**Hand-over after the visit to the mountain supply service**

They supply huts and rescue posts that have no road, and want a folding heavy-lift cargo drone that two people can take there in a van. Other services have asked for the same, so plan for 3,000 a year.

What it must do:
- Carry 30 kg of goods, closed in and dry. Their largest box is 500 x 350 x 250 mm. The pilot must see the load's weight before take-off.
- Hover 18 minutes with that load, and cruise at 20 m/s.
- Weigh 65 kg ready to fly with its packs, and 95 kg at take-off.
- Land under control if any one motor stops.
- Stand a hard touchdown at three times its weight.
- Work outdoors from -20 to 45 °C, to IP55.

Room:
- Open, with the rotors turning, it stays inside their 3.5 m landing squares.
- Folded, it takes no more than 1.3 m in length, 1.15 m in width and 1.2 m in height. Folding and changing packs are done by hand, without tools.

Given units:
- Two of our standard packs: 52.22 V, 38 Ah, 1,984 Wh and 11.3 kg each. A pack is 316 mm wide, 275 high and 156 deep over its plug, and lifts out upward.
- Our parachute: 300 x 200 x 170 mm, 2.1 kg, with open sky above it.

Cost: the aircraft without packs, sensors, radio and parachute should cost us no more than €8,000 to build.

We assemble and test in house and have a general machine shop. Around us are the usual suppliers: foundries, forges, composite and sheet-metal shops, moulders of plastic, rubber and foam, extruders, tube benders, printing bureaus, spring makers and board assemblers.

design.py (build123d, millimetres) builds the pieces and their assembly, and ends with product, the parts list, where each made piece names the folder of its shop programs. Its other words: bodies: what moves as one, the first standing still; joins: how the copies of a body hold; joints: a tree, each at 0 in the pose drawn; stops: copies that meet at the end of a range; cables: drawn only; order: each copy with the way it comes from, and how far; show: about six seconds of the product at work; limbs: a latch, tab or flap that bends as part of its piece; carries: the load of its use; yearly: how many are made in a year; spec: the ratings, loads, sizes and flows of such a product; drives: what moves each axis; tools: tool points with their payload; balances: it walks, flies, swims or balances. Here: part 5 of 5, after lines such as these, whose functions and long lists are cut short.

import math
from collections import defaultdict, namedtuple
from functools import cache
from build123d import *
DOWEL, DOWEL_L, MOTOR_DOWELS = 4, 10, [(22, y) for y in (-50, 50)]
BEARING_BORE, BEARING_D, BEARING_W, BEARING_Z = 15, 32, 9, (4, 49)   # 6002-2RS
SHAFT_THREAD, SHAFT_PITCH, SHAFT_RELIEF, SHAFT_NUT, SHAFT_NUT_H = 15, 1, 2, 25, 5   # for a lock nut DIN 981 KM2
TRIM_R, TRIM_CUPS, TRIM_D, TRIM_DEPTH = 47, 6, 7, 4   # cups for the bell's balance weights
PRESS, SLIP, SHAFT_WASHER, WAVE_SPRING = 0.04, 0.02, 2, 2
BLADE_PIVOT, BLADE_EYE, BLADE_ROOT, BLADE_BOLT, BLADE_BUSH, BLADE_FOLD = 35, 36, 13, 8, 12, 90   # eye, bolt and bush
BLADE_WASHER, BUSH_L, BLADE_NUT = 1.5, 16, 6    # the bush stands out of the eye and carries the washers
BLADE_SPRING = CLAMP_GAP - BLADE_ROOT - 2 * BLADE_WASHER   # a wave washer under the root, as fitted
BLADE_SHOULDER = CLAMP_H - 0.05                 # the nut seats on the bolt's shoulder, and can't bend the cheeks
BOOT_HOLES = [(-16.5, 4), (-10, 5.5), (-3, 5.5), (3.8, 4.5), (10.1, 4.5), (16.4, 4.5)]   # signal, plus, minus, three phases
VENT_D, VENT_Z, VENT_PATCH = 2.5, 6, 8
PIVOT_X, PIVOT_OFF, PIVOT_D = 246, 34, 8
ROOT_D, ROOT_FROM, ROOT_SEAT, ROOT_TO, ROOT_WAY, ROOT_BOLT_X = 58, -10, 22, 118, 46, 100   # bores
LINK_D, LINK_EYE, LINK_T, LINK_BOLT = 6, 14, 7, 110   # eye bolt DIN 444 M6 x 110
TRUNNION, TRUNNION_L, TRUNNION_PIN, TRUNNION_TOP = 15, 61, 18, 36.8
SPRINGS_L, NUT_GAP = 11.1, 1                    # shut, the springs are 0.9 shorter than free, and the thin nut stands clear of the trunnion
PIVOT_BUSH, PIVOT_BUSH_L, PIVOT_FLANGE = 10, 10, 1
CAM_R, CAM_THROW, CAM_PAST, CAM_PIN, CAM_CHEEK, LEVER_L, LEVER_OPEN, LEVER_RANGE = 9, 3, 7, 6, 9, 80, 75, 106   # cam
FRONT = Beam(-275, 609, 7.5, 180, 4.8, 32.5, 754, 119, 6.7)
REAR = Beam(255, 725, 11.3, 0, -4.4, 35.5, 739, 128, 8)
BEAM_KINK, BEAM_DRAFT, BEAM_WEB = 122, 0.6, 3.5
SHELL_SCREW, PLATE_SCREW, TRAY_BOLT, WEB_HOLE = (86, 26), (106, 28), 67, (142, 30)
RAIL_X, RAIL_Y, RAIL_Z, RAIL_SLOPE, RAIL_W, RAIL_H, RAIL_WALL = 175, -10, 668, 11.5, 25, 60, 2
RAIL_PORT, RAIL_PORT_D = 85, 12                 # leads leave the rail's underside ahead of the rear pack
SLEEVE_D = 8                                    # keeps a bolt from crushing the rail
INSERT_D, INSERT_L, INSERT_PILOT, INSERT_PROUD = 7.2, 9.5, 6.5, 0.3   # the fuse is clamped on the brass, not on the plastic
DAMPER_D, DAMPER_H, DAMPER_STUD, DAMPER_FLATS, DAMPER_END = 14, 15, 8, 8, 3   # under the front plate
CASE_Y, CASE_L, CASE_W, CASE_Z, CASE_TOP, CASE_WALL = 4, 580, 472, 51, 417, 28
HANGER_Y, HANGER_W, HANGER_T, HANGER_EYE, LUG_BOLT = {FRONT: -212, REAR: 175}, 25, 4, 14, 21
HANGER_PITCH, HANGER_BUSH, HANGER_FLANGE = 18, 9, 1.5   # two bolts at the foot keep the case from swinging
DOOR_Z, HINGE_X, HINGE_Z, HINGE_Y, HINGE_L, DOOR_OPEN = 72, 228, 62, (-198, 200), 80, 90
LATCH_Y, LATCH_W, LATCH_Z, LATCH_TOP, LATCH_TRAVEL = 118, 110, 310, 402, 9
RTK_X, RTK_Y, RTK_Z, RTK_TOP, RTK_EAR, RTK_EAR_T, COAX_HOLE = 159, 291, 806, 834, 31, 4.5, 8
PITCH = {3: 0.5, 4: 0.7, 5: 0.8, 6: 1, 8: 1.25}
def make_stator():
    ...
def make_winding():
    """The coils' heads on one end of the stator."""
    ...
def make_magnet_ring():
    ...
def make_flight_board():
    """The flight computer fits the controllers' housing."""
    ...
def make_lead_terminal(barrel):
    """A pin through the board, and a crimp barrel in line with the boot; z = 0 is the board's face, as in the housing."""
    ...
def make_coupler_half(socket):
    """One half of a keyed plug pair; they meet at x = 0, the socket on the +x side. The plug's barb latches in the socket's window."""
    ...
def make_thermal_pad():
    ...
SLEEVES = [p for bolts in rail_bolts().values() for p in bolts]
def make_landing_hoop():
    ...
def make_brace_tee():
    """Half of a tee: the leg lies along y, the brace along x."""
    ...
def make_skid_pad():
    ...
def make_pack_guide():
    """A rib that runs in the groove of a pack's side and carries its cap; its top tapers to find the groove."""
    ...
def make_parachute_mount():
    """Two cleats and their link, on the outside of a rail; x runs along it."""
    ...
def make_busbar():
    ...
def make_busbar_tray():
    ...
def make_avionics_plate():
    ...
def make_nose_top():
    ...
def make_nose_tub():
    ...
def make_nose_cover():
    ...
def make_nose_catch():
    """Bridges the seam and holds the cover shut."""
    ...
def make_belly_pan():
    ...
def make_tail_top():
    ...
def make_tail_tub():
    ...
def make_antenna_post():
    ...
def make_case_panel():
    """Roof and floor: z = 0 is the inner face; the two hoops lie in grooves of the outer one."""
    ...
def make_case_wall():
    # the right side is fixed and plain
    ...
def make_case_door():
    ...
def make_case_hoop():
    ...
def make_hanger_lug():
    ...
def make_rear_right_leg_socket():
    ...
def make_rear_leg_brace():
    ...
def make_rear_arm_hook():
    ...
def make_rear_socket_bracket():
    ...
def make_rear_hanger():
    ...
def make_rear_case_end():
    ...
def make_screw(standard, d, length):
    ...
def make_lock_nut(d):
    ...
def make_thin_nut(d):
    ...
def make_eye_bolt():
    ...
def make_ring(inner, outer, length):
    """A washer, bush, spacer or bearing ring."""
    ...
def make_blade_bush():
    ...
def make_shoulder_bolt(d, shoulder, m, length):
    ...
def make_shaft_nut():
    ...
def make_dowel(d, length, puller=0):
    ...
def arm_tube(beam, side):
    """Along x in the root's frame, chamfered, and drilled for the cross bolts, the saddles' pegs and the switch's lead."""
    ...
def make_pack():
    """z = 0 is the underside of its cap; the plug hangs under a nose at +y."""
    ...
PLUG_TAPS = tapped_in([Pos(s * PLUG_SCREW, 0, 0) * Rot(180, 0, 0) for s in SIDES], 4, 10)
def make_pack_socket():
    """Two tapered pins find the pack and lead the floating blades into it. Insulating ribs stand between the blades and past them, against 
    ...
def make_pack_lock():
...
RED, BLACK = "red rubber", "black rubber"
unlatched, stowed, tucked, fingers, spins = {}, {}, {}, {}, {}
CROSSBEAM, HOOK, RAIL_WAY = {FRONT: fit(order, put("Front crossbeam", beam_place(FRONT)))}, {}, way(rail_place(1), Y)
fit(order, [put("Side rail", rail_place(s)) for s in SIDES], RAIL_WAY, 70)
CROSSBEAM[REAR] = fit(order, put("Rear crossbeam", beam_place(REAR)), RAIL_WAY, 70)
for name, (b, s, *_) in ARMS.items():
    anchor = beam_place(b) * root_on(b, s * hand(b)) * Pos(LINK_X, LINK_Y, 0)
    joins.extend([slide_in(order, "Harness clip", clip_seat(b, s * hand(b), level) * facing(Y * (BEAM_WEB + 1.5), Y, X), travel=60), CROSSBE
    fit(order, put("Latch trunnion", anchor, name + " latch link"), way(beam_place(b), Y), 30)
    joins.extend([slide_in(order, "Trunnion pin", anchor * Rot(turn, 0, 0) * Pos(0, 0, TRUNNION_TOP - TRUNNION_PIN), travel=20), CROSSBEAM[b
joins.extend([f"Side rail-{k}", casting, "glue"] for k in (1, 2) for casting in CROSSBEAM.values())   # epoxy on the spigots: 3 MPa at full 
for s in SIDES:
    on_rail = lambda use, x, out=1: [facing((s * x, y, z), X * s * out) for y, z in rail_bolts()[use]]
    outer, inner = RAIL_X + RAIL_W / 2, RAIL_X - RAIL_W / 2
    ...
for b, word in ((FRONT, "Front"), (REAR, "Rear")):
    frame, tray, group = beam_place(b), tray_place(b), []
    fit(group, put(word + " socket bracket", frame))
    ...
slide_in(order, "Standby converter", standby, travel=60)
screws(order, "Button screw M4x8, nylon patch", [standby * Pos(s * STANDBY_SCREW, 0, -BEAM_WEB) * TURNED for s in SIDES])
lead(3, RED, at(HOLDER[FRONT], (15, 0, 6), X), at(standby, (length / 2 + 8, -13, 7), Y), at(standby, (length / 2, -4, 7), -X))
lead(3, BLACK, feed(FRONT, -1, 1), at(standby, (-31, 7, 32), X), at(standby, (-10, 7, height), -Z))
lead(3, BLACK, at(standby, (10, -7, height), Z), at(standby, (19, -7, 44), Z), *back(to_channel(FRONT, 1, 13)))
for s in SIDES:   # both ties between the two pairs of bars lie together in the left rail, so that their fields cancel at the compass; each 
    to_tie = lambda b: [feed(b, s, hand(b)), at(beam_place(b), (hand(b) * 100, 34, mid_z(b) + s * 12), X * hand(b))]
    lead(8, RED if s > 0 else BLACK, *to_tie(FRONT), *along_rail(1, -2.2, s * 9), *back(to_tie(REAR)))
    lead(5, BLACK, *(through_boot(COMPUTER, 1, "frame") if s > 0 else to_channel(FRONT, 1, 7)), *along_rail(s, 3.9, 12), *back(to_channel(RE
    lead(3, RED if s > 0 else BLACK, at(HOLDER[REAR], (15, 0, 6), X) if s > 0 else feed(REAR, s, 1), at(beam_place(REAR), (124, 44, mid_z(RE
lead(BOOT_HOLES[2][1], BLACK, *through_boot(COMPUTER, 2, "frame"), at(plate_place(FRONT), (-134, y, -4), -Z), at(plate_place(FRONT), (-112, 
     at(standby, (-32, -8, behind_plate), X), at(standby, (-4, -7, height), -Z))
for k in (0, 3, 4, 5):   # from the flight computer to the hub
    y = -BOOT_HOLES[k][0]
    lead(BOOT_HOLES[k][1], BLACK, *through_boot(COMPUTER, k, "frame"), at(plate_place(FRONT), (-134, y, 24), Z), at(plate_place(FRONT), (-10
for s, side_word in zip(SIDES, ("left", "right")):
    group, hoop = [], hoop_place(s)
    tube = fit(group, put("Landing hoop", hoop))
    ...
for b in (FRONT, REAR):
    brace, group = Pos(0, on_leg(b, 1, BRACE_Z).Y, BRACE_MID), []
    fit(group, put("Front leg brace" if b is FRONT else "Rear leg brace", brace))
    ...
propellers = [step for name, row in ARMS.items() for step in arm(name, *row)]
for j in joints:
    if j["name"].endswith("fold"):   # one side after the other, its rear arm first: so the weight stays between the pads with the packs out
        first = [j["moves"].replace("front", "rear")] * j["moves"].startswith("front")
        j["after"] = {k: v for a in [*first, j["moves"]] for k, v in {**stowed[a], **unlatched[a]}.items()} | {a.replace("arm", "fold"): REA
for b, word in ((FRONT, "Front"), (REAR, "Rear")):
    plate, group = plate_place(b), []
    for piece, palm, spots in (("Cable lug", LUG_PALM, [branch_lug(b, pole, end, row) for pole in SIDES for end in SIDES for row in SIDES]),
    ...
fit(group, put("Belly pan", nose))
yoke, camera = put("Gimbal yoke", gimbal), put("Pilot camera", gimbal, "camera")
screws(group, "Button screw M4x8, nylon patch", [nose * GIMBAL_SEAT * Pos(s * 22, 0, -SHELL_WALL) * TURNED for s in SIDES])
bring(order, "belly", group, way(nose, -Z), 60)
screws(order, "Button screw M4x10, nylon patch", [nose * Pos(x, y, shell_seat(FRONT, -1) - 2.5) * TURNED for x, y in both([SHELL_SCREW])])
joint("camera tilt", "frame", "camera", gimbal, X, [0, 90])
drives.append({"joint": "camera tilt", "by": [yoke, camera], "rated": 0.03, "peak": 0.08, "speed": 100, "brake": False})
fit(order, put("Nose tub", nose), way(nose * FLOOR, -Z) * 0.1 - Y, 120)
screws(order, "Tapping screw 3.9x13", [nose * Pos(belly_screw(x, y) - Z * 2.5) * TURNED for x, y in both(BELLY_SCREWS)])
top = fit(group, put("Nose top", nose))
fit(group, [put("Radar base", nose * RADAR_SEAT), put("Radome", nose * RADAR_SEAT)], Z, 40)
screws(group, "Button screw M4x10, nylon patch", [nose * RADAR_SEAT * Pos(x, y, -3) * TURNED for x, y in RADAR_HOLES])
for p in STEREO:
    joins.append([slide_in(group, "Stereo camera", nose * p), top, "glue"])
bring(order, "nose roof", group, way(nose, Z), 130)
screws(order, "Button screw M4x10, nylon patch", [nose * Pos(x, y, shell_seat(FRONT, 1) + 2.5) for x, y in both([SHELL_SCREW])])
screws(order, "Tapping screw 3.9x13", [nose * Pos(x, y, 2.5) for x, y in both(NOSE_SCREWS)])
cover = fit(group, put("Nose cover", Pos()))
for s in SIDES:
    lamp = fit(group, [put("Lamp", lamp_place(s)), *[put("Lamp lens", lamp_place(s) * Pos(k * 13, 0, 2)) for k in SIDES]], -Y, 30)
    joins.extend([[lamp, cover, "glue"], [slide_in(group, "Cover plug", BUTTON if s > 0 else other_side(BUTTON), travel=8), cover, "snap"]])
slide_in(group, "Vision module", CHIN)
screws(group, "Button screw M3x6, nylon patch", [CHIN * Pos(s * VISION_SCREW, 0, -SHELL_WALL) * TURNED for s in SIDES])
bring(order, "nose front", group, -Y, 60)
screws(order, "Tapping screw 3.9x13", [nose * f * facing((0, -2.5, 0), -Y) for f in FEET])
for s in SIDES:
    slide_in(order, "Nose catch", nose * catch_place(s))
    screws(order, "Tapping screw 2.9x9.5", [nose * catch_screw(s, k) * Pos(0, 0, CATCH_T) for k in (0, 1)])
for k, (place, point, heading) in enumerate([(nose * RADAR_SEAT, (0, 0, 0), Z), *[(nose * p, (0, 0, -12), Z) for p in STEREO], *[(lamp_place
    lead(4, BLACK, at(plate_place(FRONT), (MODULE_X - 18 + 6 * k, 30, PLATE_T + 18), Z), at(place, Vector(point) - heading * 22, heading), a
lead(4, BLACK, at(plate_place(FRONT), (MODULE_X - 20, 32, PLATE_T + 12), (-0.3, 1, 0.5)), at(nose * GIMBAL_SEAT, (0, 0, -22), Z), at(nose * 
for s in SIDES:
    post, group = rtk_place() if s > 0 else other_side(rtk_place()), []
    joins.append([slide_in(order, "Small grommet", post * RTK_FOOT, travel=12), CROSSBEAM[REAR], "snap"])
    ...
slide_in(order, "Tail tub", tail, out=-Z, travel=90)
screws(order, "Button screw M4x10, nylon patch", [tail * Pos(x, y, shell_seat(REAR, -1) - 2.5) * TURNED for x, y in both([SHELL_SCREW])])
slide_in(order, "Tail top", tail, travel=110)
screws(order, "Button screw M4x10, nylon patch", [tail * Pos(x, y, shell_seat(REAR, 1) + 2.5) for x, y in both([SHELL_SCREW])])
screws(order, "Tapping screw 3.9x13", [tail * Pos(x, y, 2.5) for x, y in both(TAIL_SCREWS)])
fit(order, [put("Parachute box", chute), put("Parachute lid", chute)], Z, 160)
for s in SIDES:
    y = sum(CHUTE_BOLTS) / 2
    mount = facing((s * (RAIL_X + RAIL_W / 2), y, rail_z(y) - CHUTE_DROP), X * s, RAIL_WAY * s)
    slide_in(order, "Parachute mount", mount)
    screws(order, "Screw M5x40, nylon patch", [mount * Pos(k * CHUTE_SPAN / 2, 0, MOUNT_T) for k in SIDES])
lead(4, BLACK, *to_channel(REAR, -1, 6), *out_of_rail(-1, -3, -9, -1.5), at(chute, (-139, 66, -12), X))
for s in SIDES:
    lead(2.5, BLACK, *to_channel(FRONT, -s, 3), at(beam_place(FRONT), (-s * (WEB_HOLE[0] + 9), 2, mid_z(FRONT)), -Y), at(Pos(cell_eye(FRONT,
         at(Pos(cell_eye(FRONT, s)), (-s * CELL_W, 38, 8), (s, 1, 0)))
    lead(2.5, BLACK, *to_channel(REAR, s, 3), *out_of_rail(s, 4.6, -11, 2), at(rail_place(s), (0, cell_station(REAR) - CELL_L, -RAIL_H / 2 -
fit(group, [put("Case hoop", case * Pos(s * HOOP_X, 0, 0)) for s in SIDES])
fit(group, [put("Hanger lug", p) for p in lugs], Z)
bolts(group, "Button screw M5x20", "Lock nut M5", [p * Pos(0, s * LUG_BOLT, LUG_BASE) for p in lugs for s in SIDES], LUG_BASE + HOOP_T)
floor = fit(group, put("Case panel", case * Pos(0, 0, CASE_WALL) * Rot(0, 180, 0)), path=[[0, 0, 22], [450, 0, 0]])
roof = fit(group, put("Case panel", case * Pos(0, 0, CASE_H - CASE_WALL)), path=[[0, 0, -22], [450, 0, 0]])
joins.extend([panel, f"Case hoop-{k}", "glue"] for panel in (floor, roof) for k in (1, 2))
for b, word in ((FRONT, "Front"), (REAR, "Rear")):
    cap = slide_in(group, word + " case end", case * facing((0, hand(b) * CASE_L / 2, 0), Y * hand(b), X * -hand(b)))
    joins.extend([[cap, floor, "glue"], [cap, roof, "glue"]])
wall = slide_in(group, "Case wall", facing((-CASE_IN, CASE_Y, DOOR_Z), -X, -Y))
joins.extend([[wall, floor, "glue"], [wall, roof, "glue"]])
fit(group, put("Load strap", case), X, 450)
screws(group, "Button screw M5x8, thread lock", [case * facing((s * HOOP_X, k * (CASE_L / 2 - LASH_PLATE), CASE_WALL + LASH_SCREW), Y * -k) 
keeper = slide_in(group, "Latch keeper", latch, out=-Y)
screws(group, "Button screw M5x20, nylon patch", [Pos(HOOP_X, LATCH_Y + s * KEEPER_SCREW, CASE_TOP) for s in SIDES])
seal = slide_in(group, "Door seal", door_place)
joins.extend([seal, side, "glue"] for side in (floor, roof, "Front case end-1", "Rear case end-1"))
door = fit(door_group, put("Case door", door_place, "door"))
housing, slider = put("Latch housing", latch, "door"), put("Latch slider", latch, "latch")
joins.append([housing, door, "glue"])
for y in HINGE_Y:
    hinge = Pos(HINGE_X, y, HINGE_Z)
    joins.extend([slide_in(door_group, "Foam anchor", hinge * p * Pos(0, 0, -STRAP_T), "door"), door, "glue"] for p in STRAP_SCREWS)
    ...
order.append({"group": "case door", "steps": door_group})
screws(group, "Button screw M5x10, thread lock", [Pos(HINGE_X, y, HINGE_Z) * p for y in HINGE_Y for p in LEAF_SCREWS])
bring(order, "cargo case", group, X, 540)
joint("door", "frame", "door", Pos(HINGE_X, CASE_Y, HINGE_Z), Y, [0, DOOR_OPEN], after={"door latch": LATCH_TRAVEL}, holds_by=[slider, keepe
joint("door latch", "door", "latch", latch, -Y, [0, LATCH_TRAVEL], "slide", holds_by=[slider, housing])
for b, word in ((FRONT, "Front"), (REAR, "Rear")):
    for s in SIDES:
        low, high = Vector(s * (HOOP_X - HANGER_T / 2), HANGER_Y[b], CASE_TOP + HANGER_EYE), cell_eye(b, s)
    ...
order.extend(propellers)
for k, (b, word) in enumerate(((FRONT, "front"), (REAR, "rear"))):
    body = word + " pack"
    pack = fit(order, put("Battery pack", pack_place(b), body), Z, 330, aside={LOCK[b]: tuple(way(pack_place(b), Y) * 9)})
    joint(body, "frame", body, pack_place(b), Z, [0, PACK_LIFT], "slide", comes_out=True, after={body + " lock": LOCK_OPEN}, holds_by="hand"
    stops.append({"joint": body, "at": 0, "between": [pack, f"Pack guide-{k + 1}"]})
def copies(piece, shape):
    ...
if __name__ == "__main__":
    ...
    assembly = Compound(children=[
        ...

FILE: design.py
        *copies("Rear right leg socket", make_rear_right_leg_socket()),  # Rear right leg socket
        *copies("Rear leg brace", make_rear_leg_brace()),  # Rear leg brace
        *copies("Rear arm hook", make_rear_arm_hook()),  # Rear arm hook
        *copies("Rear socket bracket", make_rear_socket_bracket()),  # Rear socket bracket
        *copies("Rear hanger", make_rear_hanger()),  # Rear hanger
        *copies("Rear case end", make_rear_case_end()),  # Rear case end
        *copies("Landing hoop", make_landing_hoop()),  # Landing hoop
        *copies("Brace tee", make_brace_tee()),  # Brace tee
        *copies("Skid pad", make_skid_pad()),  # Skid pad
        *copies("Pack guide", make_pack_guide()),  # Pack guide
        *copies("Parachute mount", make_parachute_mount()),  # Parachute mount
        *copies("Busbar", make_busbar()),  # Busbar
        *copies("Busbar tray", make_busbar_tray()),  # Busbar tray
        *copies("Avionics plate", make_avionics_plate()),  # Avionics plate
        *copies("Flight board", make_flight_board()),  # Flight board
        *copies("Nose top", make_nose_top()),  # Nose top
        *copies("Nose tub", make_nose_tub()),  # Nose tub
        *copies("Nose cover", make_nose_cover()),  # Nose cover
        *copies("Tail top", make_tail_top()),  # Tail top
        *copies("Tail tub", make_tail_tub()),  # Tail tub
        *copies("Antenna post", make_antenna_post()),  # Antenna post
        *copies("Nose catch", make_nose_catch()),  # Nose catch
        *copies("Belly pan", make_belly_pan()),  # Belly pan
        *copies("Case panel", make_case_panel()),  # Case panel
        *copies("Case wall", make_case_wall()),  # Case wall
        *copies("Case door", make_case_door()),  # Case door
        *copies("Case hoop", make_case_hoop()),  # Case hoop
        *copies("Hanger lug", make_hanger_lug()),  # Hanger lug
        *copies("Front left arm tube", arm_tube(FRONT, -1)),  # Front left arm tube
        *copies("Front right arm tube", arm_tube(FRONT, 1)),  # Front right arm tube
        *copies("Rear left arm tube", arm_tube(REAR, 1)),  # Rear left arm tube
        *copies("Rear right arm tube", arm_tube(REAR, -1)),  # Rear right arm tube
        *copies("Stator", make_stator()),  # Stator
        *copies("Winding", make_winding()),  # Winding
        *copies("Magnet ring", make_magnet_ring()),  # Magnet ring
        *copies("Bearing outer ring", make_ring(21, BEARING_D, BEARING_W)),  # Bearing outer ring
        *copies("Bearing inner ring", make_ring(BEARING_BORE, 20.4, BEARING_W)),  # Bearing inner ring
        *copies("Wave spring", make_ring(BEARING_BORE + 0.2, 20, WAVE_SPRING)),  # Wave spring
        *copies("Shaft washer", make_ring(6.6, 22, SHAFT_WASHER)),  # Shaft washer
        *copies("Shaft nut, thread lock", make_shaft_nut()),  # Shaft nut, thread lock
        *copies("Balance weight", make_dowel(TRIM_D - 0.4, TRIM_DEPTH - 1)),  # Balance weight
        *copies("Motor dowel", make_dowel(DOWEL, DOWEL_L)),  # Motor dowel
        *copies("Blade bush", make_blade_bush()),  # Blade bush
        *copies("Blade washer", make_ring(BLADE_BUSH - 0.1, 29, BLADE_WASHER)),  # Blade washer
        *copies("Blade spring washer", make_ring(BLADE_BUSH + 0.2, 24, BLADE_SPRING)),  # Blade spring washer
        *copies("Pivot bush", make_flanged_bush(PIVOT_D + 0.04, PIVOT_BUSH + 0.04, PIVOT_BUSH_L - PIVOT_FLANGE, 15, PIVOT_FLANGE)),  # Pivot bush
        *copies("Hanger bush", make_flanged_bush(6.1, HANGER_BUSH, HANGER_T + 0.2, 15, HANGER_FLANGE)),  # Hanger bush
        *copies("Latch eye bolt", make_eye_bolt()),  # Latch eye bolt
        *copies("Disc spring pack", make_ring(6.2, 12.5, SPRINGS_L)),  # Disc spring pack
        *copies("Thin nut M6, thread lock", make_thin_nut(6)),  # Thin nut M6, thread lock
        *copies("Trunnion pin", make_dowel(PIVOT_D, TRUNNION_PIN, 5)),  # Trunnion pin
        *copies("Lever pin", make_dowel(CAM_PIN, 2 * CAM_CHEEK)),  # Lever pin
        *copies("Lever magnet", make_magnet()),  # Lever magnet
        *copies("Rail sleeve", make_ring(5.3, SLEEVE_D, RAIL_W - RAIL_WALL)),  # Rail sleeve
        *copies("Small grommet", make_grommet(COAX_HOLE, 2, 6.5, True)),  # Small grommet
        *copies("Root grommet", make_grommet(ROOT_WAY + 0.3, 2, 4, False)),  # Root grommet
        *copies("Grommet", make_grommet(WEB_HOLE[1], 3, BEAM_WEB + 1.5, True)),  # Grommet
        *copies("Rail grommet", make_grommet(RAIL_PORT_D, 2, RAIL_WALL, True)),  # Rail grommet
        *copies("Harness clip", make_harness_clip()),  # Harness clip
        *copies("Cover plug", make_cover_plug()),  # Cover plug
        *copies("Leg plug", make_leg_plug()),  # Leg plug
        *copies("Cable clip", make_cable_clip()),  # Cable clip
        *copies("Thermal pad", make_thermal_pad()),  # Thermal pad
        *copies("Vent membrane", make_ring(0, VENT_PATCH, 0.3)),  # Vent membrane
        *copies("Supply terminal", make_lead_terminal(BOOT_HOLES[1][1])),  # Supply terminal
        *copies("Lead terminal", make_lead_terminal(BOOT_HOLES[-1][1])),  # Lead terminal
        *copies("Power socket", make_coupler_half(True)),  # Power socket
        *copies("Power plug", make_coupler_half(False)),  # Power plug
        *copies("Position lamp", make_position_lamp()),  # Position lamp
        *copies("Latch switch", make_latch_switch()),  # Latch switch
        *copies("Battery pack", make_pack()),  # Battery pack
        *copies("Pack socket", make_pack_socket()),  # Pack socket
        *copies("Pack lock", make_pack_lock()),  # Pack lock

        *copies("Bay isolator", make_bay_isolator()),  # Bay isolator
        *copies("Standby converter", make_standby_converter()),  # Standby converter
        *copies("Cable lug", make_cable_lug()),  # Cable lug
        *copies("Feed lug", make_feed_lug()),  # Feed lug
        *copies("Branch fuse", make_branch_fuse()),  # Branch fuse
        *copies("Converter fuse", make_fuse_holder()),  # Converter fuse
        *copies("Insert M5", make_insert()),  # Insert M5
        *copies("Damper", make_damper()),  # Damper
        *copies("Radio and signal hub", make_module()),  # Radio and signal hub
        *copies("Converter and signal hub", make_module()),  # Converter and signal hub
        *copies("Radar base", make_radar_base()),  # Radar base
        *copies("Radome", make_radome()),  # Radome
        *copies("Rear radar", make_rear_radar()),  # Rear radar
        *copies("Compass", make_compass()),  # Compass
        *copies("Leg antenna", make_leg_antenna()),  # Leg antenna
        *copies("RTK antenna", make_rtk_antenna()),  # RTK antenna
        *copies("Stereo camera", make_stereo_camera()),  # Stereo camera
        *copies("Vision module", make_vision_module()),  # Vision module
        *copies("Lamp", make_lamp()),  # Lamp
        *copies("Lamp lens", make_lamp_lens()),  # Lamp lens
        *copies("Gimbal yoke", make_gimbal_yoke()),  # Gimbal yoke
        *copies("Pilot camera", make_pilot_camera()),  # Pilot camera
        *copies("Parachute box", make_parachute_box()),  # Parachute box
        *copies("Parachute lid", make_parachute_lid()),  # Parachute lid
        *copies("Load cell", make_load_cell()),  # Load cell
        *copies("Hinge leaf", make_hinge_leaf()),  # Hinge leaf
        *copies("Hinge flap", make_hinge_flap()),  # Hinge flap
        *copies("Latch housing", make_latch_housing()),  # Latch housing
        *copies("Latch slider", make_latch_slider()),  # Latch slider
        *copies("Latch keeper", make_latch_keeper()),  # Latch keeper
        *copies("Foam anchor", make_foam_anchor()),  # Foam anchor
        *copies("Door seal", make_door_seal()),  # Door seal
        *copies("Load strap", make_load_strap()),  # Load strap
        *copies("Shoulder bolt 8x40", make_shoulder_bolt(BLADE_BOLT, BLADE_SHOULDER, BLADE_NUT, 40)),  # Shoulder bolt 8x40
        *copies("Fitted bolt M8x90", make_screw("ISO4762", 8, 90)),  # Fitted bolt M8x90
        *copies("Button screw M3x6, nylon patch", make_screw("ISO7380", 3, 6)),  # Button screw M3x6, nylon patch
        *copies("Button screw M3x10, nylon patch", make_screw("ISO7380", 3, 10)),  # Button screw M3x10, nylon patch
        *copies("Button screw M4x10, nylon patch", make_screw("ISO7380", 4, 10)),  # Button screw M4x10, nylon patch
        *copies("Button screw M4x8, nylon patch", make_screw("ISO7380", 4, 8)),  # Button screw M4x8, nylon patch
        *copies("Button screw M5x10, thread lock", make_screw("ISO7380", 5, 10)),  # Button screw M5x10, thread lock
        *copies("Button screw M5x20", make_screw("ISO7380", 5, 20)),  # Button screw M5x20
        *copies("Button screw M5x20, nylon patch", make_screw("ISO7380", 5, 20)),  # Button screw M5x20, nylon patch
        *copies("Button screw M5x35", make_screw("ISO7380", 5, 35)),  # Button screw M5x35
        *copies("Button screw M5x8, thread lock", make_screw("ISO7380", 5, 8)),  # Button screw M5x8, thread lock
        *copies("Button screw M6x12, thread lock", make_screw("ISO7380", 6, 12)),  # Button screw M6x12, thread lock
        *copies("Button screw M6x20, thread lock", make_screw("ISO7380", 6, 20)),  # Button screw M6x20, thread lock
        *copies("Lock nut M4", make_lock_nut(4)),  # Lock nut M4
        *copies("Lock nut M5", make_lock_nut(5)),  # Lock nut M5
        *copies("Lock nut M6", make_lock_nut(6)),  # Lock nut M6
        *copies("Lock nut M8", make_lock_nut(8)),  # Lock nut M8
        *copies("Screw M4x12, thread lock", make_screw("ISO4762", 4, 12)),  # Screw M4x12, thread lock
        *copies("Screw M4x14", make_screw("ISO4762", 4, 14)),  # Screw M4x14
        *copies("Screw M4x20", make_screw("ISO4762", 4, 20)),  # Screw M4x20
        *copies("Screw M4x25, nylon patch", make_screw("ISO4762", 4, 25)),  # Screw M4x25, nylon patch
        *copies("Screw M4x75", make_screw("ISO4762", 4, 75)),  # Screw M4x75
        *copies("Screw M5x16, thread lock", make_screw("ISO4762", 5, 16)),  # Screw M5x16, thread lock
        *copies("Screw M5x30, thread lock", make_screw("ISO4762", 5, 30)),  # Screw M5x30, thread lock
        *copies("Screw M5x40, nylon patch", make_screw("ISO4762", 5, 40)),  # Screw M5x40, nylon patch
        *copies("Screw M5x40", make_screw("ISO4762", 5, 40)),  # Screw M5x40
        *copies("Screw M5x45", make_screw("ISO4762", 5, 45)),  # Screw M5x45
        *copies("Screw M5x65", make_screw("ISO4762", 5, 65)),  # Screw M5x65
        *copies("Screw M5x70", make_screw("ISO4762", 5, 70)),  # Screw M5x70
        *copies("Screw M6x20", make_screw("ISO4762", 6, 20)),  # Screw M6x20
        *copies("Tapping screw 2.9x13", make_screw("TAPPING", 2.9, 13)),  # Tapping screw 2.9x13
        *copies("Tapping screw 2.9x9.5", make_screw("TAPPING", 2.9, 9.5)),  # Tapping screw 2.9x9.5
        *copies("Tapping screw 3.9x13", make_screw("TAPPING", 3.9, 13)),  # Tapping screw 3.9x13
    ])

DIE_CAST, WROUGHT, SHEET_ALLOY, NYLON = "aluminium A380", "aluminium 6061-T6", "aluminium 5052-H32", "PA6-GF30"
DARK, DARK_PAINT, BLACK_ANODISED, LIGHT = "#232325 plastic", "#232325 paint", "#202022 anodised", "#b6b6b8 plastic"
BLADE_GREY, CASE_GREY = "#929296 plastic", "#48484a plastic"
STATOR = "wound stator 100 x 33 of a brushless motor, 24 slots, 48 rpm/V, 52 V 4000 W, sensorless"
RADAR, LAMP = "front phased-array radar 12 V 12 W", "twin LED lamp 12 V 6 W"
COUPLER = "keyed, sealed and latching cable {}, 3 poles 60 V 80 A with signal pins"
PACK_SOCKET = "blind-mate socket, 10 shrouded blades 60 V 300 A and 4 signal pins, floating 1.5, with a locking bail and its return spring"
GIMBAL = "one-axis camera gimbal, direct-drive motor with magnetic encoder, 12 V"
PARACHUTE = "parachute 22 m2 with ejector, own cell and rotor cut-off"
HINGE, LATCH = "aluminium strap hinge 80 with a stop at 90 degrees", "flush slam latch with return spring"


def male(d, start, end):
    return {"male": True, "d": d, "pitch": PITCH[d], "from": [0, 0, -start], "to": [0, 0, -end]}


DAMPER_STUDS = [male(4, 0, DAMPER_STUD), male(4, -DAMPER_H, -DAMPER_H - DAMPER_STUD)]


def spun(turns):
    return {name: way_round * 360 * turns for name, way_round in spins.items()}


product = {
    "name": "Folding coaxial cargo drone",
    "yearly": 3000,
    "pieces": {
        "Front crossbeam": {"folder": "front_crossbeam", "material": DIE_CAST, "finish": DARK_PAINT},
        "Rear crossbeam": {"folder": "rear_crossbeam", "material": DIE_CAST, "finish": DARK_PAINT},
        "Side rail": {"folder": "side_rail", "material": WROUGHT, "finish": BLACK_ANODISED},
        "Arm root": {"folder": "arm_root", "material": DIE_CAST, "finish": DARK_PAINT},
        "Latch lever": {"folder": "latch_lever", "material": DIE_CAST, "finish": DARK_PAINT},
        "Latch trunnion": {"folder": "latch_trunnion", "material": WROUGHT, "finish": BLACK_ANODISED},
        "Cam seat": {"folder": "cam_seat", "material": "sintered bronze", "finish": "bronze"},
        "Arm cuff": {"folder": "arm_cuff", "material": "PA6", "finish": DARK},
        "Pod bracket": {"folder": "pod_bracket", "material": WROUGHT, "finish": BLACK_ANODISED},
        "Pod cover": {"folder": "pod_cover", "material": "ASA", "finish": DARK},
        "Controller saddle": {"folder": "controller_saddle", "material": NYLON, "finish": DARK},
        "Controller housing": {"folder": "controller_housing", "material": DIE_CAST, "finish": "#6a6864 paint"},
        "Controller board": {"folder": "controller_board", "material": "FR4", "finish": "green"},
        "Cable boot": {"folder": "cable_boot", "material": "rubber EPDM", "finish": BLACK},
        "Terminal comb": {"folder": "terminal_comb", "material": "PBT-GF30 V0", "finish": DARK},
        "Motor base": {"folder": "motor_base", "material": DIE_CAST, "finish": DARK_PAINT},
        "Motor cap": {"folder": "motor_cap", "material": DIE_CAST, "finish": DARK_PAINT},
        "Motor shaft": {"folder": "motor_shaft", "material": "alloy steel 42CrMo4", "finish": "blackened steel"},
        "Rotor ring": {"folder": "rotor_ring", "material": "mild steel S235", "finish": "#2a2a2c paint"},
        "Cooling cover": {"folder": "cooling_cover", "material": NYLON, "finish": DARK},
        "Blade clamp": {"folder": "blade_clamp", "material": WROUGHT, "finish": BLACK_ANODISED},
        "CCW blade core": {"folder": "ccw_blade_core", "material": NYLON, "finish": BLADE_GREY},
        "CW blade core": {"folder": "cw_blade_core", "material": NYLON, "finish": BLADE_GREY},
        "CCW blade": {"folder": "ccw_blade", "material": NYLON, "finish": BLADE_GREY},
        "CW blade": {"folder": "cw_blade", "material": NYLON, "finish": BLADE_GREY},
        "Front left leg socket": {"folder": "front_left_leg_socket", "material": DIE_CAST, "finish": DARK_PAINT},
        "Front right leg socket": {"folder": "front_right_leg_socket", "material": DIE_CAST, "finish": DARK_PAINT},
        "Front leg brace": {"folder": "front_leg_brace", "material": WROUGHT, "finish": BLACK_ANODISED},
        "Front arm hook": {"folder": "front_arm_hook", "material": NYLON, "finish": DARK},
        "Front socket bracket": {"folder": "front_socket_bracket", "material": SHEET_ALLOY, "finish": BLACK_ANODISED},
        "Front hanger": {"folder": "front_hanger", "material": SHEET_ALLOY, "finish": BLACK_ANODISED},
        "Front case end": {"folder": "front_case_end", "material": "foam", "finish": CASE_GREY},
        "Rear left leg socket": {"folder": "rear_left_leg_socket", "material": DIE_CAST, "finish": DARK_PAINT},
        "Rear right leg socket": {"folder": "rear_right_leg_socket", "material": DIE_CAST, "finish": DARK_PAINT},
        "Rear leg brace": {"folder": "rear_leg_brace", "material": WROUGHT, "finish": BLACK_ANODISED},
        "Rear arm hook": {"folder": "rear_arm_hook", "material": NYLON, "finish": DARK},
        "Rear socket bracket": {"folder": "rear_socket_bracket", "material": SHEET_ALLOY, "finish": BLACK_ANODISED},
        "Rear hanger": {"folder": "rear_hanger", "material": SHEET_ALLOY, "finish": BLACK_ANODISED},
        "Rear case end": {"folder": "rear_case_end", "material": "foam", "finish": CASE_GREY},
        "Landing hoop": {"folder": "landing_hoop", "material": WROUGHT, "finish": BLACK_ANODISED},
        "Brace tee": {"folder": "brace_tee", "material": NYLON, "finish": DARK},
        "Skid pad": {"folder": "skid_pad", "material": "rubber EPDM", "finish": BLACK},
        "Pack guide": {"folder": "pack_guide", "material": NYLON, "finish": DARK},
        "Parachute mount": {"folder": "parachute_mount", "material": NYLON, "finish": DARK},
        "Busbar": {"folder": "busbar", "material": "copper", "finish": "tin"},
        "Busbar tray": {"folder": "busbar_tray", "material": "PBT-GF30 V0", "finish": DARK},
        "Avionics plate": {"folder": "avionics_plate", "material": SHEET_ALLOY, "finish": BLACK_ANODISED},
        "Flight board": {"folder": "flight_board", "material": "FR4", "finish": "green"},
        "Nose top": {"folder": "nose_top", "material": "ASA", "finish": LIGHT},
        "Nose tub": {"folder": "nose_tub", "material": "ASA", "finish": LIGHT},
        "Nose cover": {"folder": "nose_cover", "material": "ASA", "finish": LIGHT},
        "Tail top": {"folder": "tail_top", "material": "ASA", "finish": LIGHT},
        "Tail tub": {"folder": "tail_tub", "material": "ASA", "finish": LIGHT},
        "Antenna post": {"folder": "antenna_post", "material": "ASA", "finish": LIGHT},
        "Nose catch": {"folder": "nose_catch", "material": NYLON, "finish": "#4a4a4c plastic"},
        "Belly pan": {"folder": "belly_pan", "material": NYLON, "finish": DARK},
        "Case panel": {"folder": "case_panel", "material": "foam", "finish": CASE_GREY},
        "Case wall": {"folder": "case_wall", "material": "foam", "finish": CASE_GREY},
        "Case door": {"folder": "case_door", "material": "foam", "finish": CASE_GREY},
        "Case hoop": {"folder": "case_hoop", "material": WROUGHT, "finish": BLACK_ANODISED},
        "Hanger lug": {"folder": "hanger_lug", "material": DIE_CAST, "finish": DARK_PAINT},
        "Front left arm tube": {"bought": "roll-wrapped carbon fibre tube 50 x 46, cut and drilled (front left)", "material": "carbon fibre", "finish": "#2b2b2d plastic", "grams": 355},
        "Front right arm tube": {"bought": "roll-wrapped carbon fibre tube 50 x 46, cut and drilled (front right)", "material": "carbon fibre", "finish": "#2b2b2d plastic", "grams": 355},
        "Rear left arm tube": {"bought": "roll-wrapped carbon fibre tube 50 x 46, cut and drilled (rear left)", "material": "carbon fibre", "finish": "#2b2b2d plastic", "grams": 355},
        "Rear right arm tube": {"bought": "roll-wrapped carbon fibre tube 50 x 46, cut and drilled (rear right)", "material": "carbon fibre", "finish": "#2b2b2d plastic", "grams": 355},
        "Stator": {"bought": STATOR, "material": "steel", "finish": "dark grey paint", "grams": 660},
        "Winding": {"bought": STATOR, "material": "copper", "finish": "copper", "grams": 70},
        "Magnet ring": {"bought": "rotor magnet set, 28 NdFeB poles in a carrier, 106 x 101.2 x 33", "material": "steel", "finish": "nickel", "grams": 170},
        "Bearing outer ring": {"bought": "BEARING 6002"},
        "Bearing inner ring": {"bought": "BEARING 6002"},
        "Wave spring": {"bought": "nested wave spring 15.2 x 20, 3.2 free, 300 N at 2", "material": "stainless steel 304", "finish": "stainless steel", "grams": 1.2},
        "Shaft washer": {"bought": "large washer ISO 7094 M6, 6.6 x 22 x 2", "material": "stainless steel 304", "grams": 5.5},
        "Shaft nut, thread lock": {"bought": "slotted lock nut DIN 981 KM2, M15 x 1", "material": "steel", "finish": "black zinc flake", "grams": 10,
                                   "threads": [{"male": False, "d": SHAFT_THREAD, "pitch": SHAFT_PITCH, "from": [0, 0, 0], "to": [0, 0, SHAFT_NUT_H]}]},
        "Balance weight": {"bought": "brass balance slug 6.6, in steps of 0.1 g to 1 g", "material": "brass", "finish": "brass", "grams": 0.9},
        "Motor dowel": {"bought": "ISO2338 4x10", "finish": "stainless steel"},
        "Blade bush": {"bought": "knurled bronze bush for plastics 8 x 12 x 16", "material": "bronze", "finish": "bronze", "grams": 8},
        "Blade washer": {"bought": "PTFE friction washer 11.9 x 29 x 1.5", "material": "PTFE", "finish": DARK, "grams": 2},
        "Blade spring washer": {"bought": "wave spring washer 12.2 x 24, 2.7 free, 200 N at 1.5", "material": "stainless steel 304", "finish": "stainless steel", "grams": 1.3},
        "Pivot bush": {"bought": "flanged plain bush 8 x 10 x 10, flange 15 x 1, PTFE on bronze", "material": "bronze", "finish": "bronze", "grams": 3},
        "Hanger bush": {"bought": "stainless shoulder spacer 6.1 x 9 x 4.2, flange 15 x 1.5", "material": "stainless steel 304", "finish": "stainless steel", "grams": 3},
        "Latch eye bolt": {"bought": "eye bolt DIN 444 LB 8.8 M6 x 110", "material": "steel", "finish": "black zinc flake", "grams": 26, "threads": [{**male(6, 0, 0), "from": [-12, 0, 0], "to": [-LINK_BOLT, 0, 0]}]},
        "Disc spring pack": {"bought": "pack of 5 x 3 disc springs DIN 2093 12.5 x 6.2 x 0.7, 12 free, 1.6 kN at 11.1", "material": "stainless steel 304", "finish": "stainless steel", "grams": 7.6},
        "Thin nut M6, thread lock": {"bought": "ISO4035 M6", "finish": "black zinc flake"},
        "Trunnion pin": {"bought": "hardened stainless dowel with puller thread ISO 8735 8 x 18", "material": "stainless steel 420", "finish": "stainless steel", "grams": 6},
        "Lever pin": {"bought": "hardened stainless dowel ISO 8734 6 x 18", "material": "stainless steel 420", "finish": "stainless steel", "grams": 4},
        "Lever magnet": {"bought": "MAGNET 6x3"},
        "Rail sleeve": {"bought": "aluminium spacer 5.3 x 8 x 23", "material": WROUGHT, "finish": BLACK_ANODISED, "grams": 1.7},
        "Small grommet": {"bought": "push-in rubber grommet for an 8 hole", "material": "rubber EPDM", "finish": BLACK, "grams": 0.4},
        "Root grommet": {"bought": "rubber edge bush for a 46 bore", "material": "rubber EPDM", "finish": BLACK, "grams": 3},
        "Grommet": {"bought": "push-in rubber grommet for a 30 hole", "material": "rubber EPDM", "finish": BLACK, "grams": 3},
        "Rail grommet": {"bought": "push-in rubber grommet for a 12 hole", "material": "rubber EPDM", "finish": BLACK, "grams": 0.6},
        "Harness clip": {"bought": "push-mount stand-off cable clip for a 14 bundle and a 5 hole", "material": "PA6", "finish": DARK, "grams": 1.2},
        "Cover plug": {"bought": "push-in rubber blanking plug for a 10 hole", "material": "rubber EPDM", "finish": "#b6b6b8 rubber", "grams": 1},
        "Leg plug": {"bought": "push-in rubber blanking plug for a 5 hole", "material": "rubber EPDM", "finish": BLACK, "grams": 0.3},
        "Cable clip": {"bought": "cable clip for a 28 tube", "material": "PA6", "finish": DARK, "grams": 1.5},
        "Thermal pad": {"bought": "self-adhesive thermal pad 84 x 42, 1.25 thick before it is squeezed, 6 W/mK", "material": "silicone", "finish": "grey rubber", "grams": 10},
        "Vent membrane": {"bought": "self-adhesive ePTFE vent membrane 8, IP67", "material": "fabric", "finish": "white plastic", "grams": 0.02},
        "Supply terminal": {"bought": "right-angle crimp terminal for 8 AWG, solder pin 3.4, 80 A", "material": "copper", "finish": "tin", "grams": 2},
        "Lead terminal": {"bought": "right-angle crimp terminal for 10 AWG, solder pin 3.4, 80 A", "material": "copper", "finish": "tin", "grams": 1.8},
        "Power socket": {"bought": COUPLER.format("socket"), "material": "PA6", "finish": DARK, "grams": 8},
        "Power plug": {"bought": COUPLER.format("plug"), "material": "PA6", "finish": DARK, "grams": 8},
        "Position lamp": {"bought": "LED position lamp 12 V 2 W", "material": "PC", "finish": DARK, "grams": 18},
        "Latch switch": {"bought": "potted Hall switch 5 V, on within 5 of a 6 x 3 magnet, off beyond 7", "material": "PA6", "finish": DARK, "grams": 4},
        "Battery pack": {"bought": "lithium battery pack 14S 52.22 V 38 Ah 1984 Wh with protection, fuse, thermistor, heater and main switch", "material": "PC", "finish": "#3a3a3c plastic", "grams": 11300},
        "Pack socket": {"bought": PACK_SOCKET, "material": "PBT-GF30", "finish": DARK, "grams": 95, "threads": PLUG_TAPS[1]},
        "Pack lock": {"bought": PACK_SOCKET, "material": "PA6-GF30", "finish": "#77777b plastic", "grams": 18},
        "Bay isolator": {"bought": "sealed solid-state isolator 80 V 300 A, 0.15 milliohm, with precharge, closed by a pilot pin", "material": "aluminium", "finish": DARK_PAINT, "grams": 110},
        "Standby converter": {"bought": "sealed converter 60 V to 12 V 5 A, two outlets", "material": "aluminium", "finish": DARK_PAINT, "grams": 30, "threads": STANDBY_TAPS[1]},
        "Cable lug": {"bought": "crimp cable lug 10 mm2 M5", "material": "copper", "finish": "tin", "grams": 4},
        "Feed lug": {"bought": "crimp cable lug 25 mm2 M5, cranked 30 degrees", "material": "copper", "finish": "tin", "grams": 9},
        "Branch fuse": {"bought": "bolt-down MIDI fuse 70 V 100 A", "material": "copper", "finish": "tin", "grams": 4},
        "Converter fuse": {"bought": "sealed in-line holder with a blade fuse 80 V 5 A", "material": "PA6", "finish": DARK, "grams": 6},
        "Insert M5": {"bought": "self-tapping brass insert for plastics, M5, 7.2 x 9.5", "material": "brass", "finish": "brass", "grams": 1.4,
                      "threads": [{"male": outer, "d": d, "pitch": pitch, "from": [0, 0, 0], "to": [0, 0, -INSERT_L]} for outer, d, pitch in ((True, INSERT_D, -1), (False, 5, PITCH[5]))]},
        "Damper": {"bought": "hollow silicone ball mount 14 x 15, two M4 studs on 8 hexagons, 0.3 N/mm along and across its axis", "material": "silicone", "finish": "grey rubber", "grams": 5, "threads": DAMPER_STUDS},
        "Radio and signal hub": {"bought": "sealed radio module 2.4 and 5.8 GHz with signal hub, CAN repeater, 5 V 2 A output, two diode-coupled inlets and current-limited outlets, 12 V 15 W", "material": "aluminium", "finish": DARK_PAINT, "grams": 130, "threads": MODULE_TAPS[1]},
        "Converter and signal hub": {"bought": "sealed fused converter 60 V to 12 V 10 A and 5 V 2 A, with RTK receiver, signal hub, CAN repeater, a diode-coupled standby inlet and current-limited outlets", "material": "aluminium", "finish": DARK_PAINT, "grams": 140, "threads": MODULE_TAPS[1]},
        "Radar base": {"bought": RADAR, "material": "aluminium", "finish": "#77777b paint", "grams": 420, "threads": RADAR_TAPS[1]},
        "Radome": {"bought": RADAR, "material": "PC", "finish": "#98989e plastic", "grams": 200},
        "Rear radar": {"bought": "rear phased-array radar 12 V 12 W", "material": "PC", "finish": DARK, "grams": 600, "threads": UNDER_BRACE_TAPS[1]},
        "Compass": {"bought": "compass module 5 V", "material": "PC", "finish": DARK, "grams": 35, "threads": UNDER_BRACE_TAPS[1]},
        "Leg antenna": {"bought": "2.4 and 5.8 GHz antenna with tube clip", "material": "PC", "finish": DARK, "grams": 40},
        "RTK antenna": {"bought": "RTK helix antenna with M8 stud", "material": "PC", "finish": LIGHT, "grams": 30, "threads": [male(8, 0, 14)]},
        "Stereo camera": {"bought": "fisheye camera module 5 V", "material": "glass", "finish": "black plastic", "grams": 8},
        "Vision module": {"bought": "downward stereo camera module with lamps, 12 V 5 W", "material": "PC", "finish": "#58585a plastic", "grams": 55, "threads": VISION_TAPS[1]},
        "Lamp": {"bought": LAMP, "material": "PC", "finish": "#2e2e30 plastic", "grams": 14},
        "Lamp lens": {"bought": LAMP, "material": "PC", "finish": "chrome", "grams": 1},
        "Gimbal yoke": {"bought": GIMBAL, "material": "aluminium", "finish": "#3a3a3c paint", "grams": 110, "threads": GIMBAL_TAPS[1]},
        "Pilot camera": {"bought": GIMBAL, "material": "aluminium", "finish": "#58585a paint", "grams": 45},
        "Parachute box": {"bought": PARACHUTE, "material": "PC", "finish": "#353537 plastic", "grams": 1850, "threads": CHUTE_TAPS[1]},
        "Parachute lid": {"bought": PARACHUTE, "material": "PC", "finish": "#58585b plastic", "grams": 250},
        "Load cell": {"bought": "strain-gauge beam load cell 40 kg with overload stop", "material": "aluminium", "finish": BLACK_ANODISED, "grams": 42, "threads": CELL_TAPS[0][1] + CELL_TAPS[1][1]},
        "Hinge leaf": {"bought": HINGE, "material": "aluminium", "finish": BLACK_ANODISED, "grams": 75},
        "Hinge flap": {"bought": HINGE, "material": "aluminium", "finish": BLACK_ANODISED, "grams": 85},
        "Latch housing": {"bought": LATCH, "material": "PA6", "finish": "#2a2a2c plastic", "grams": 60},
        "Latch slider": {"bought": LATCH, "material": "PA6", "finish": "#2a2a2c plastic", "grams": 40},
        "Latch keeper": {"bought": "keeper for the flush latch", "material": "PA6", "finish": DARK, "grams": 14, "threads": KEEPER_TAPS[1]},
        "Foam anchor": {"bought": "bonded foam anchor 14 x 18 with a brass M4 thread", "material": "PA6", "finish": DARK, "grams": 4, "threads": ANCHOR_TAP[1]},
        "Door seal": {"bought": "soft EPDM sponge frame 580 x 310, profile 8 x 10, squeezed to 8 by 0.05 N/mm, relieved for the latch's keeper", "material": "rubber EPDM", "finish": BLACK, "grams": 50},
        "Load strap": {"bought": "cross of 25 mm polyester webbing, sewn in the middle, with a cam buckle and a steel end plate on each leg", "material": "fabric", "finish": DARK, "grams": 220},
        "Shoulder bolt 8x40": {"bought": "hexagon shoulder bolt 12.9, ground shoulder 8 x 29.5, thread M6 x 10", "material": "steel", "finish": "black zinc flake", "grams": 20, "threads": [male(BLADE_NUT, BLADE_SHOULDER, 40)]},
        "Fitted bolt M8x90": {"bought": "fitted bolt 12.9 M8 x 90, ground shank 75", "material": "steel", "finish": "zinc steel", "grams": 41, "threads": [male(8, 75, 90)]},
        "Button screw M3x6, nylon patch": {"bought": "ISO7380 M3x6", "finish": "stainless steel"},
        "Button screw M3x10, nylon patch": {"bought": "ISO7380 M3x10", "finish": "stainless steel"},
        "Button screw M4x10, nylon patch": {"bought": "ISO7380 M4x10", "finish": "stainless steel"},
        "Button screw M4x8, nylon patch": {"bought": "ISO7380 M4x8", "finish": "stainless steel"},
        "Button screw M5x10, thread lock": {"bought": "ISO7380 M5x10", "finish": "stainless steel"},
        "Button screw M5x20": {"bought": "ISO7380 M5x20", "finish": "stainless steel"},
        "Button screw M5x20, nylon patch": {"bought": "ISO7380 M5x20", "finish": "stainless steel"},
        "Button screw M5x35": {"bought": "ISO7380 M5x35", "finish": "stainless steel"},
        "Button screw M5x8, thread lock": {"bought": "ISO7380 M5x8", "finish": "stainless steel"},
        "Button screw M6x12, thread lock": {"bought": "ISO7380 M6x12", "finish": "stainless steel"},
        "Button screw M6x20, thread lock": {"bought": "ISO7380 M6x20", "finish": "stainless steel"},
        "Lock nut M4": {"bought": "ISO10511 M4", "finish": "black zinc flake"},
        "Lock nut M5": {"bought": "ISO7040 M5", "finish": "black zinc flake"},
        "Lock nut M6": {"bought": "ISO7040 M6", "finish": "black zinc flake"},
        "Lock nut M8": {"bought": "ISO7040 M8", "finish": "black zinc flake"},
        "Screw M4x12, thread lock": {"bought": "ISO4762 M4x12", "finish": "black zinc flake"},
        "Screw M4x14": {"bought": "ISO4762 M4x14", "finish": "black zinc flake"},
        "Screw M4x20": {"bought": "ISO4762 M4x20", "finish": "black zinc flake"},
        "Screw M4x25, nylon patch": {"bought": "ISO4762 M4x25", "finish": "black zinc flake"},
        "Screw M4x75": {"bought": "ISO4762 M4x75", "finish": "black zinc flake"},
        "Screw M5x16, thread lock": {"bought": "ISO4762 M5x16", "finish": "black zinc flake"},
        "Screw M5x30, thread lock": {"bought": "ISO4762 M5x30", "finish": "black zinc flake"},
        "Screw M5x40, nylon patch": {"bought": "ISO4762 M5x40", "finish": "black zinc flake"},
        "Screw M5x40": {"bought": "ISO4762 M5x40", "finish": "black zinc flake"},
        "Screw M5x45": {"bought": "ISO4762 M5x45", "finish": "black zinc flake"},
        "Screw M5x65": {"bought": "ISO4762 M5x65", "finish": "black zinc flake"},
        "Screw M5x70": {"bought": "ISO4762 M5x70", "finish": "black zinc flake"},
        "Screw M6x20": {"bought": "ISO4762 M6x20", "finish": "black zinc flake"},
        "Tapping screw 2.9x13": {"bought": "TAPPING 2.9x13"},
        "Tapping screw 2.9x9.5": {"bought": "TAPPING 2.9x9.5"},
        "Tapping screw 3.9x13": {"bought": "TAPPING 3.9x13"},
    },
    "bodies": dict(bodies),
    "joins": joins,
    "joints": joints,
    "limbs": limbs,
    "stops": stops,
    "drives": drives,
    "tools": [{"on": floor, "at": [0, CASE_Y, CASE_Z + CASE_WALL], "payload_kg": 30}],
    "carries": [{"on": [floor], "newtons": 295}],
    "balances": True,
    # Rails: 52 V from two packs (each with its own switch, fuse and precharge; 250 A in hover) through the blade sockets, their isolators and 25 mm2 leads to
    #   two pairs of busbars, which are tied through the left rail. An isolator closes only while its socket's pilot pin, the last to mate, is in a pack: an empty
    #   bay is dead. 12 V, 10 A from the converter in the tail, and 12 V, 5 A from the standby converter in the nose, each behind a 5 A fuse at its own bars; the
    #   flight board and both hubs take either through diodes, and each outlet to a lamp or sensor has its own current limit. 5 V, 2 A from each hub, for the
    #   cameras, the compass and the latch switches; 3.3 V on the flight board.
    # Motors: each has its own controller board on the arm (52 V, 77 A at peak), fed through a 100 A fuse by two 8 AWG leads from the nearer busbars, with
    #   three phase leads to the windings and a CAN lead to the nearer hub. Supply and motor each have a plug in the pod. There are no brakes or encoders:
    #   the controllers read the back EMF.
    # CAN: every lead is a line of its own from a port of the hub's repeater, with 120 ohms at the port and 120 on the board.
    # Front hub: radar, stereo cameras, lamps, vision module, gimbal (its own driver and encoder), compass, all four radio antennas, latch switches, load cells, front pack's data.
    # Rear hub: rear radar, RTK antennas, latch switches, load cells, rear pack's data, and the parachute, whose cut-off line stops all controllers.
    # The flight board takes the standby 12 V on its only two-way plug, the main 12 V with the rear CAN line, and the front CAN line;
    #   it arms only with all four levers shut and the load within 40 of the middle. The stop command is on the remote control.
    # Signal leads end in sealed plugs and are tied to the frame; these plugs and most ties aren't drawn
    "cables": cables,
    "order": order,

    "show": [{"move": {"door latch": LATCH_TRAVEL}, "seconds": 0.2}, {"move": {"door": DOOR_OPEN}, "seconds": 0.5}, {"move": {"door": 0}, "seconds": 0.5}, {"move": {"door latch": 0}, "seconds": 0.2},
             {"move": {**spun(4), "camera tilt": 90}, "seconds": 2.5, "steady": True},
             {"move": {k: v + spun(4).get(k, 0) for a in stowed.values() for k, v in a.items()} | {"camera tilt": 0}, "seconds": 0.8},
             {"move": {k: v for a in unlatched.values() for k, v in a.items() if k.endswith("catch")}, "seconds": 0.1},
             {"move": {k: v for a in unlatched.values() for k, v in a.items() if k.endswith("lever")}, "seconds": 0.2},
             {"move": {k: v for a in unlatched.values() for k, v in a.items() if k.endswith("link")} | {k: v for a in fingers.values() for k, v in a.items()}, "seconds": 0.2},
             *[{"move": {f"{word} {side} fold": b.fold} | {k: v + spun(4)[k] for k, v in tucked.items() if k.startswith(f"{word} {side}")}, "seconds": 0.5}
               for side in ("left", "right") for b, word in ((REAR, "rear"), (FRONT, "front"))],
             {"move": {limb["name"]: 0 for limb in limbs}, "seconds": 0.1}],
    # The shells have no seals: each unit and board under them is sealed by itself
    "spec": {"grams": 65000, "volts": 52.22, "watts": 13000, "run_hours": 0.3, "ip": 55, "celsius": [-20, 45], "use": "outdoor", "rpm": 2500,
             "loads": [{"on": f"Pod bracket-{k}", "newtons": 235, "way": [0, 0, 1]} for k in (1, 3)]},   # a pod's lift at the 95 kg take-off mass
}
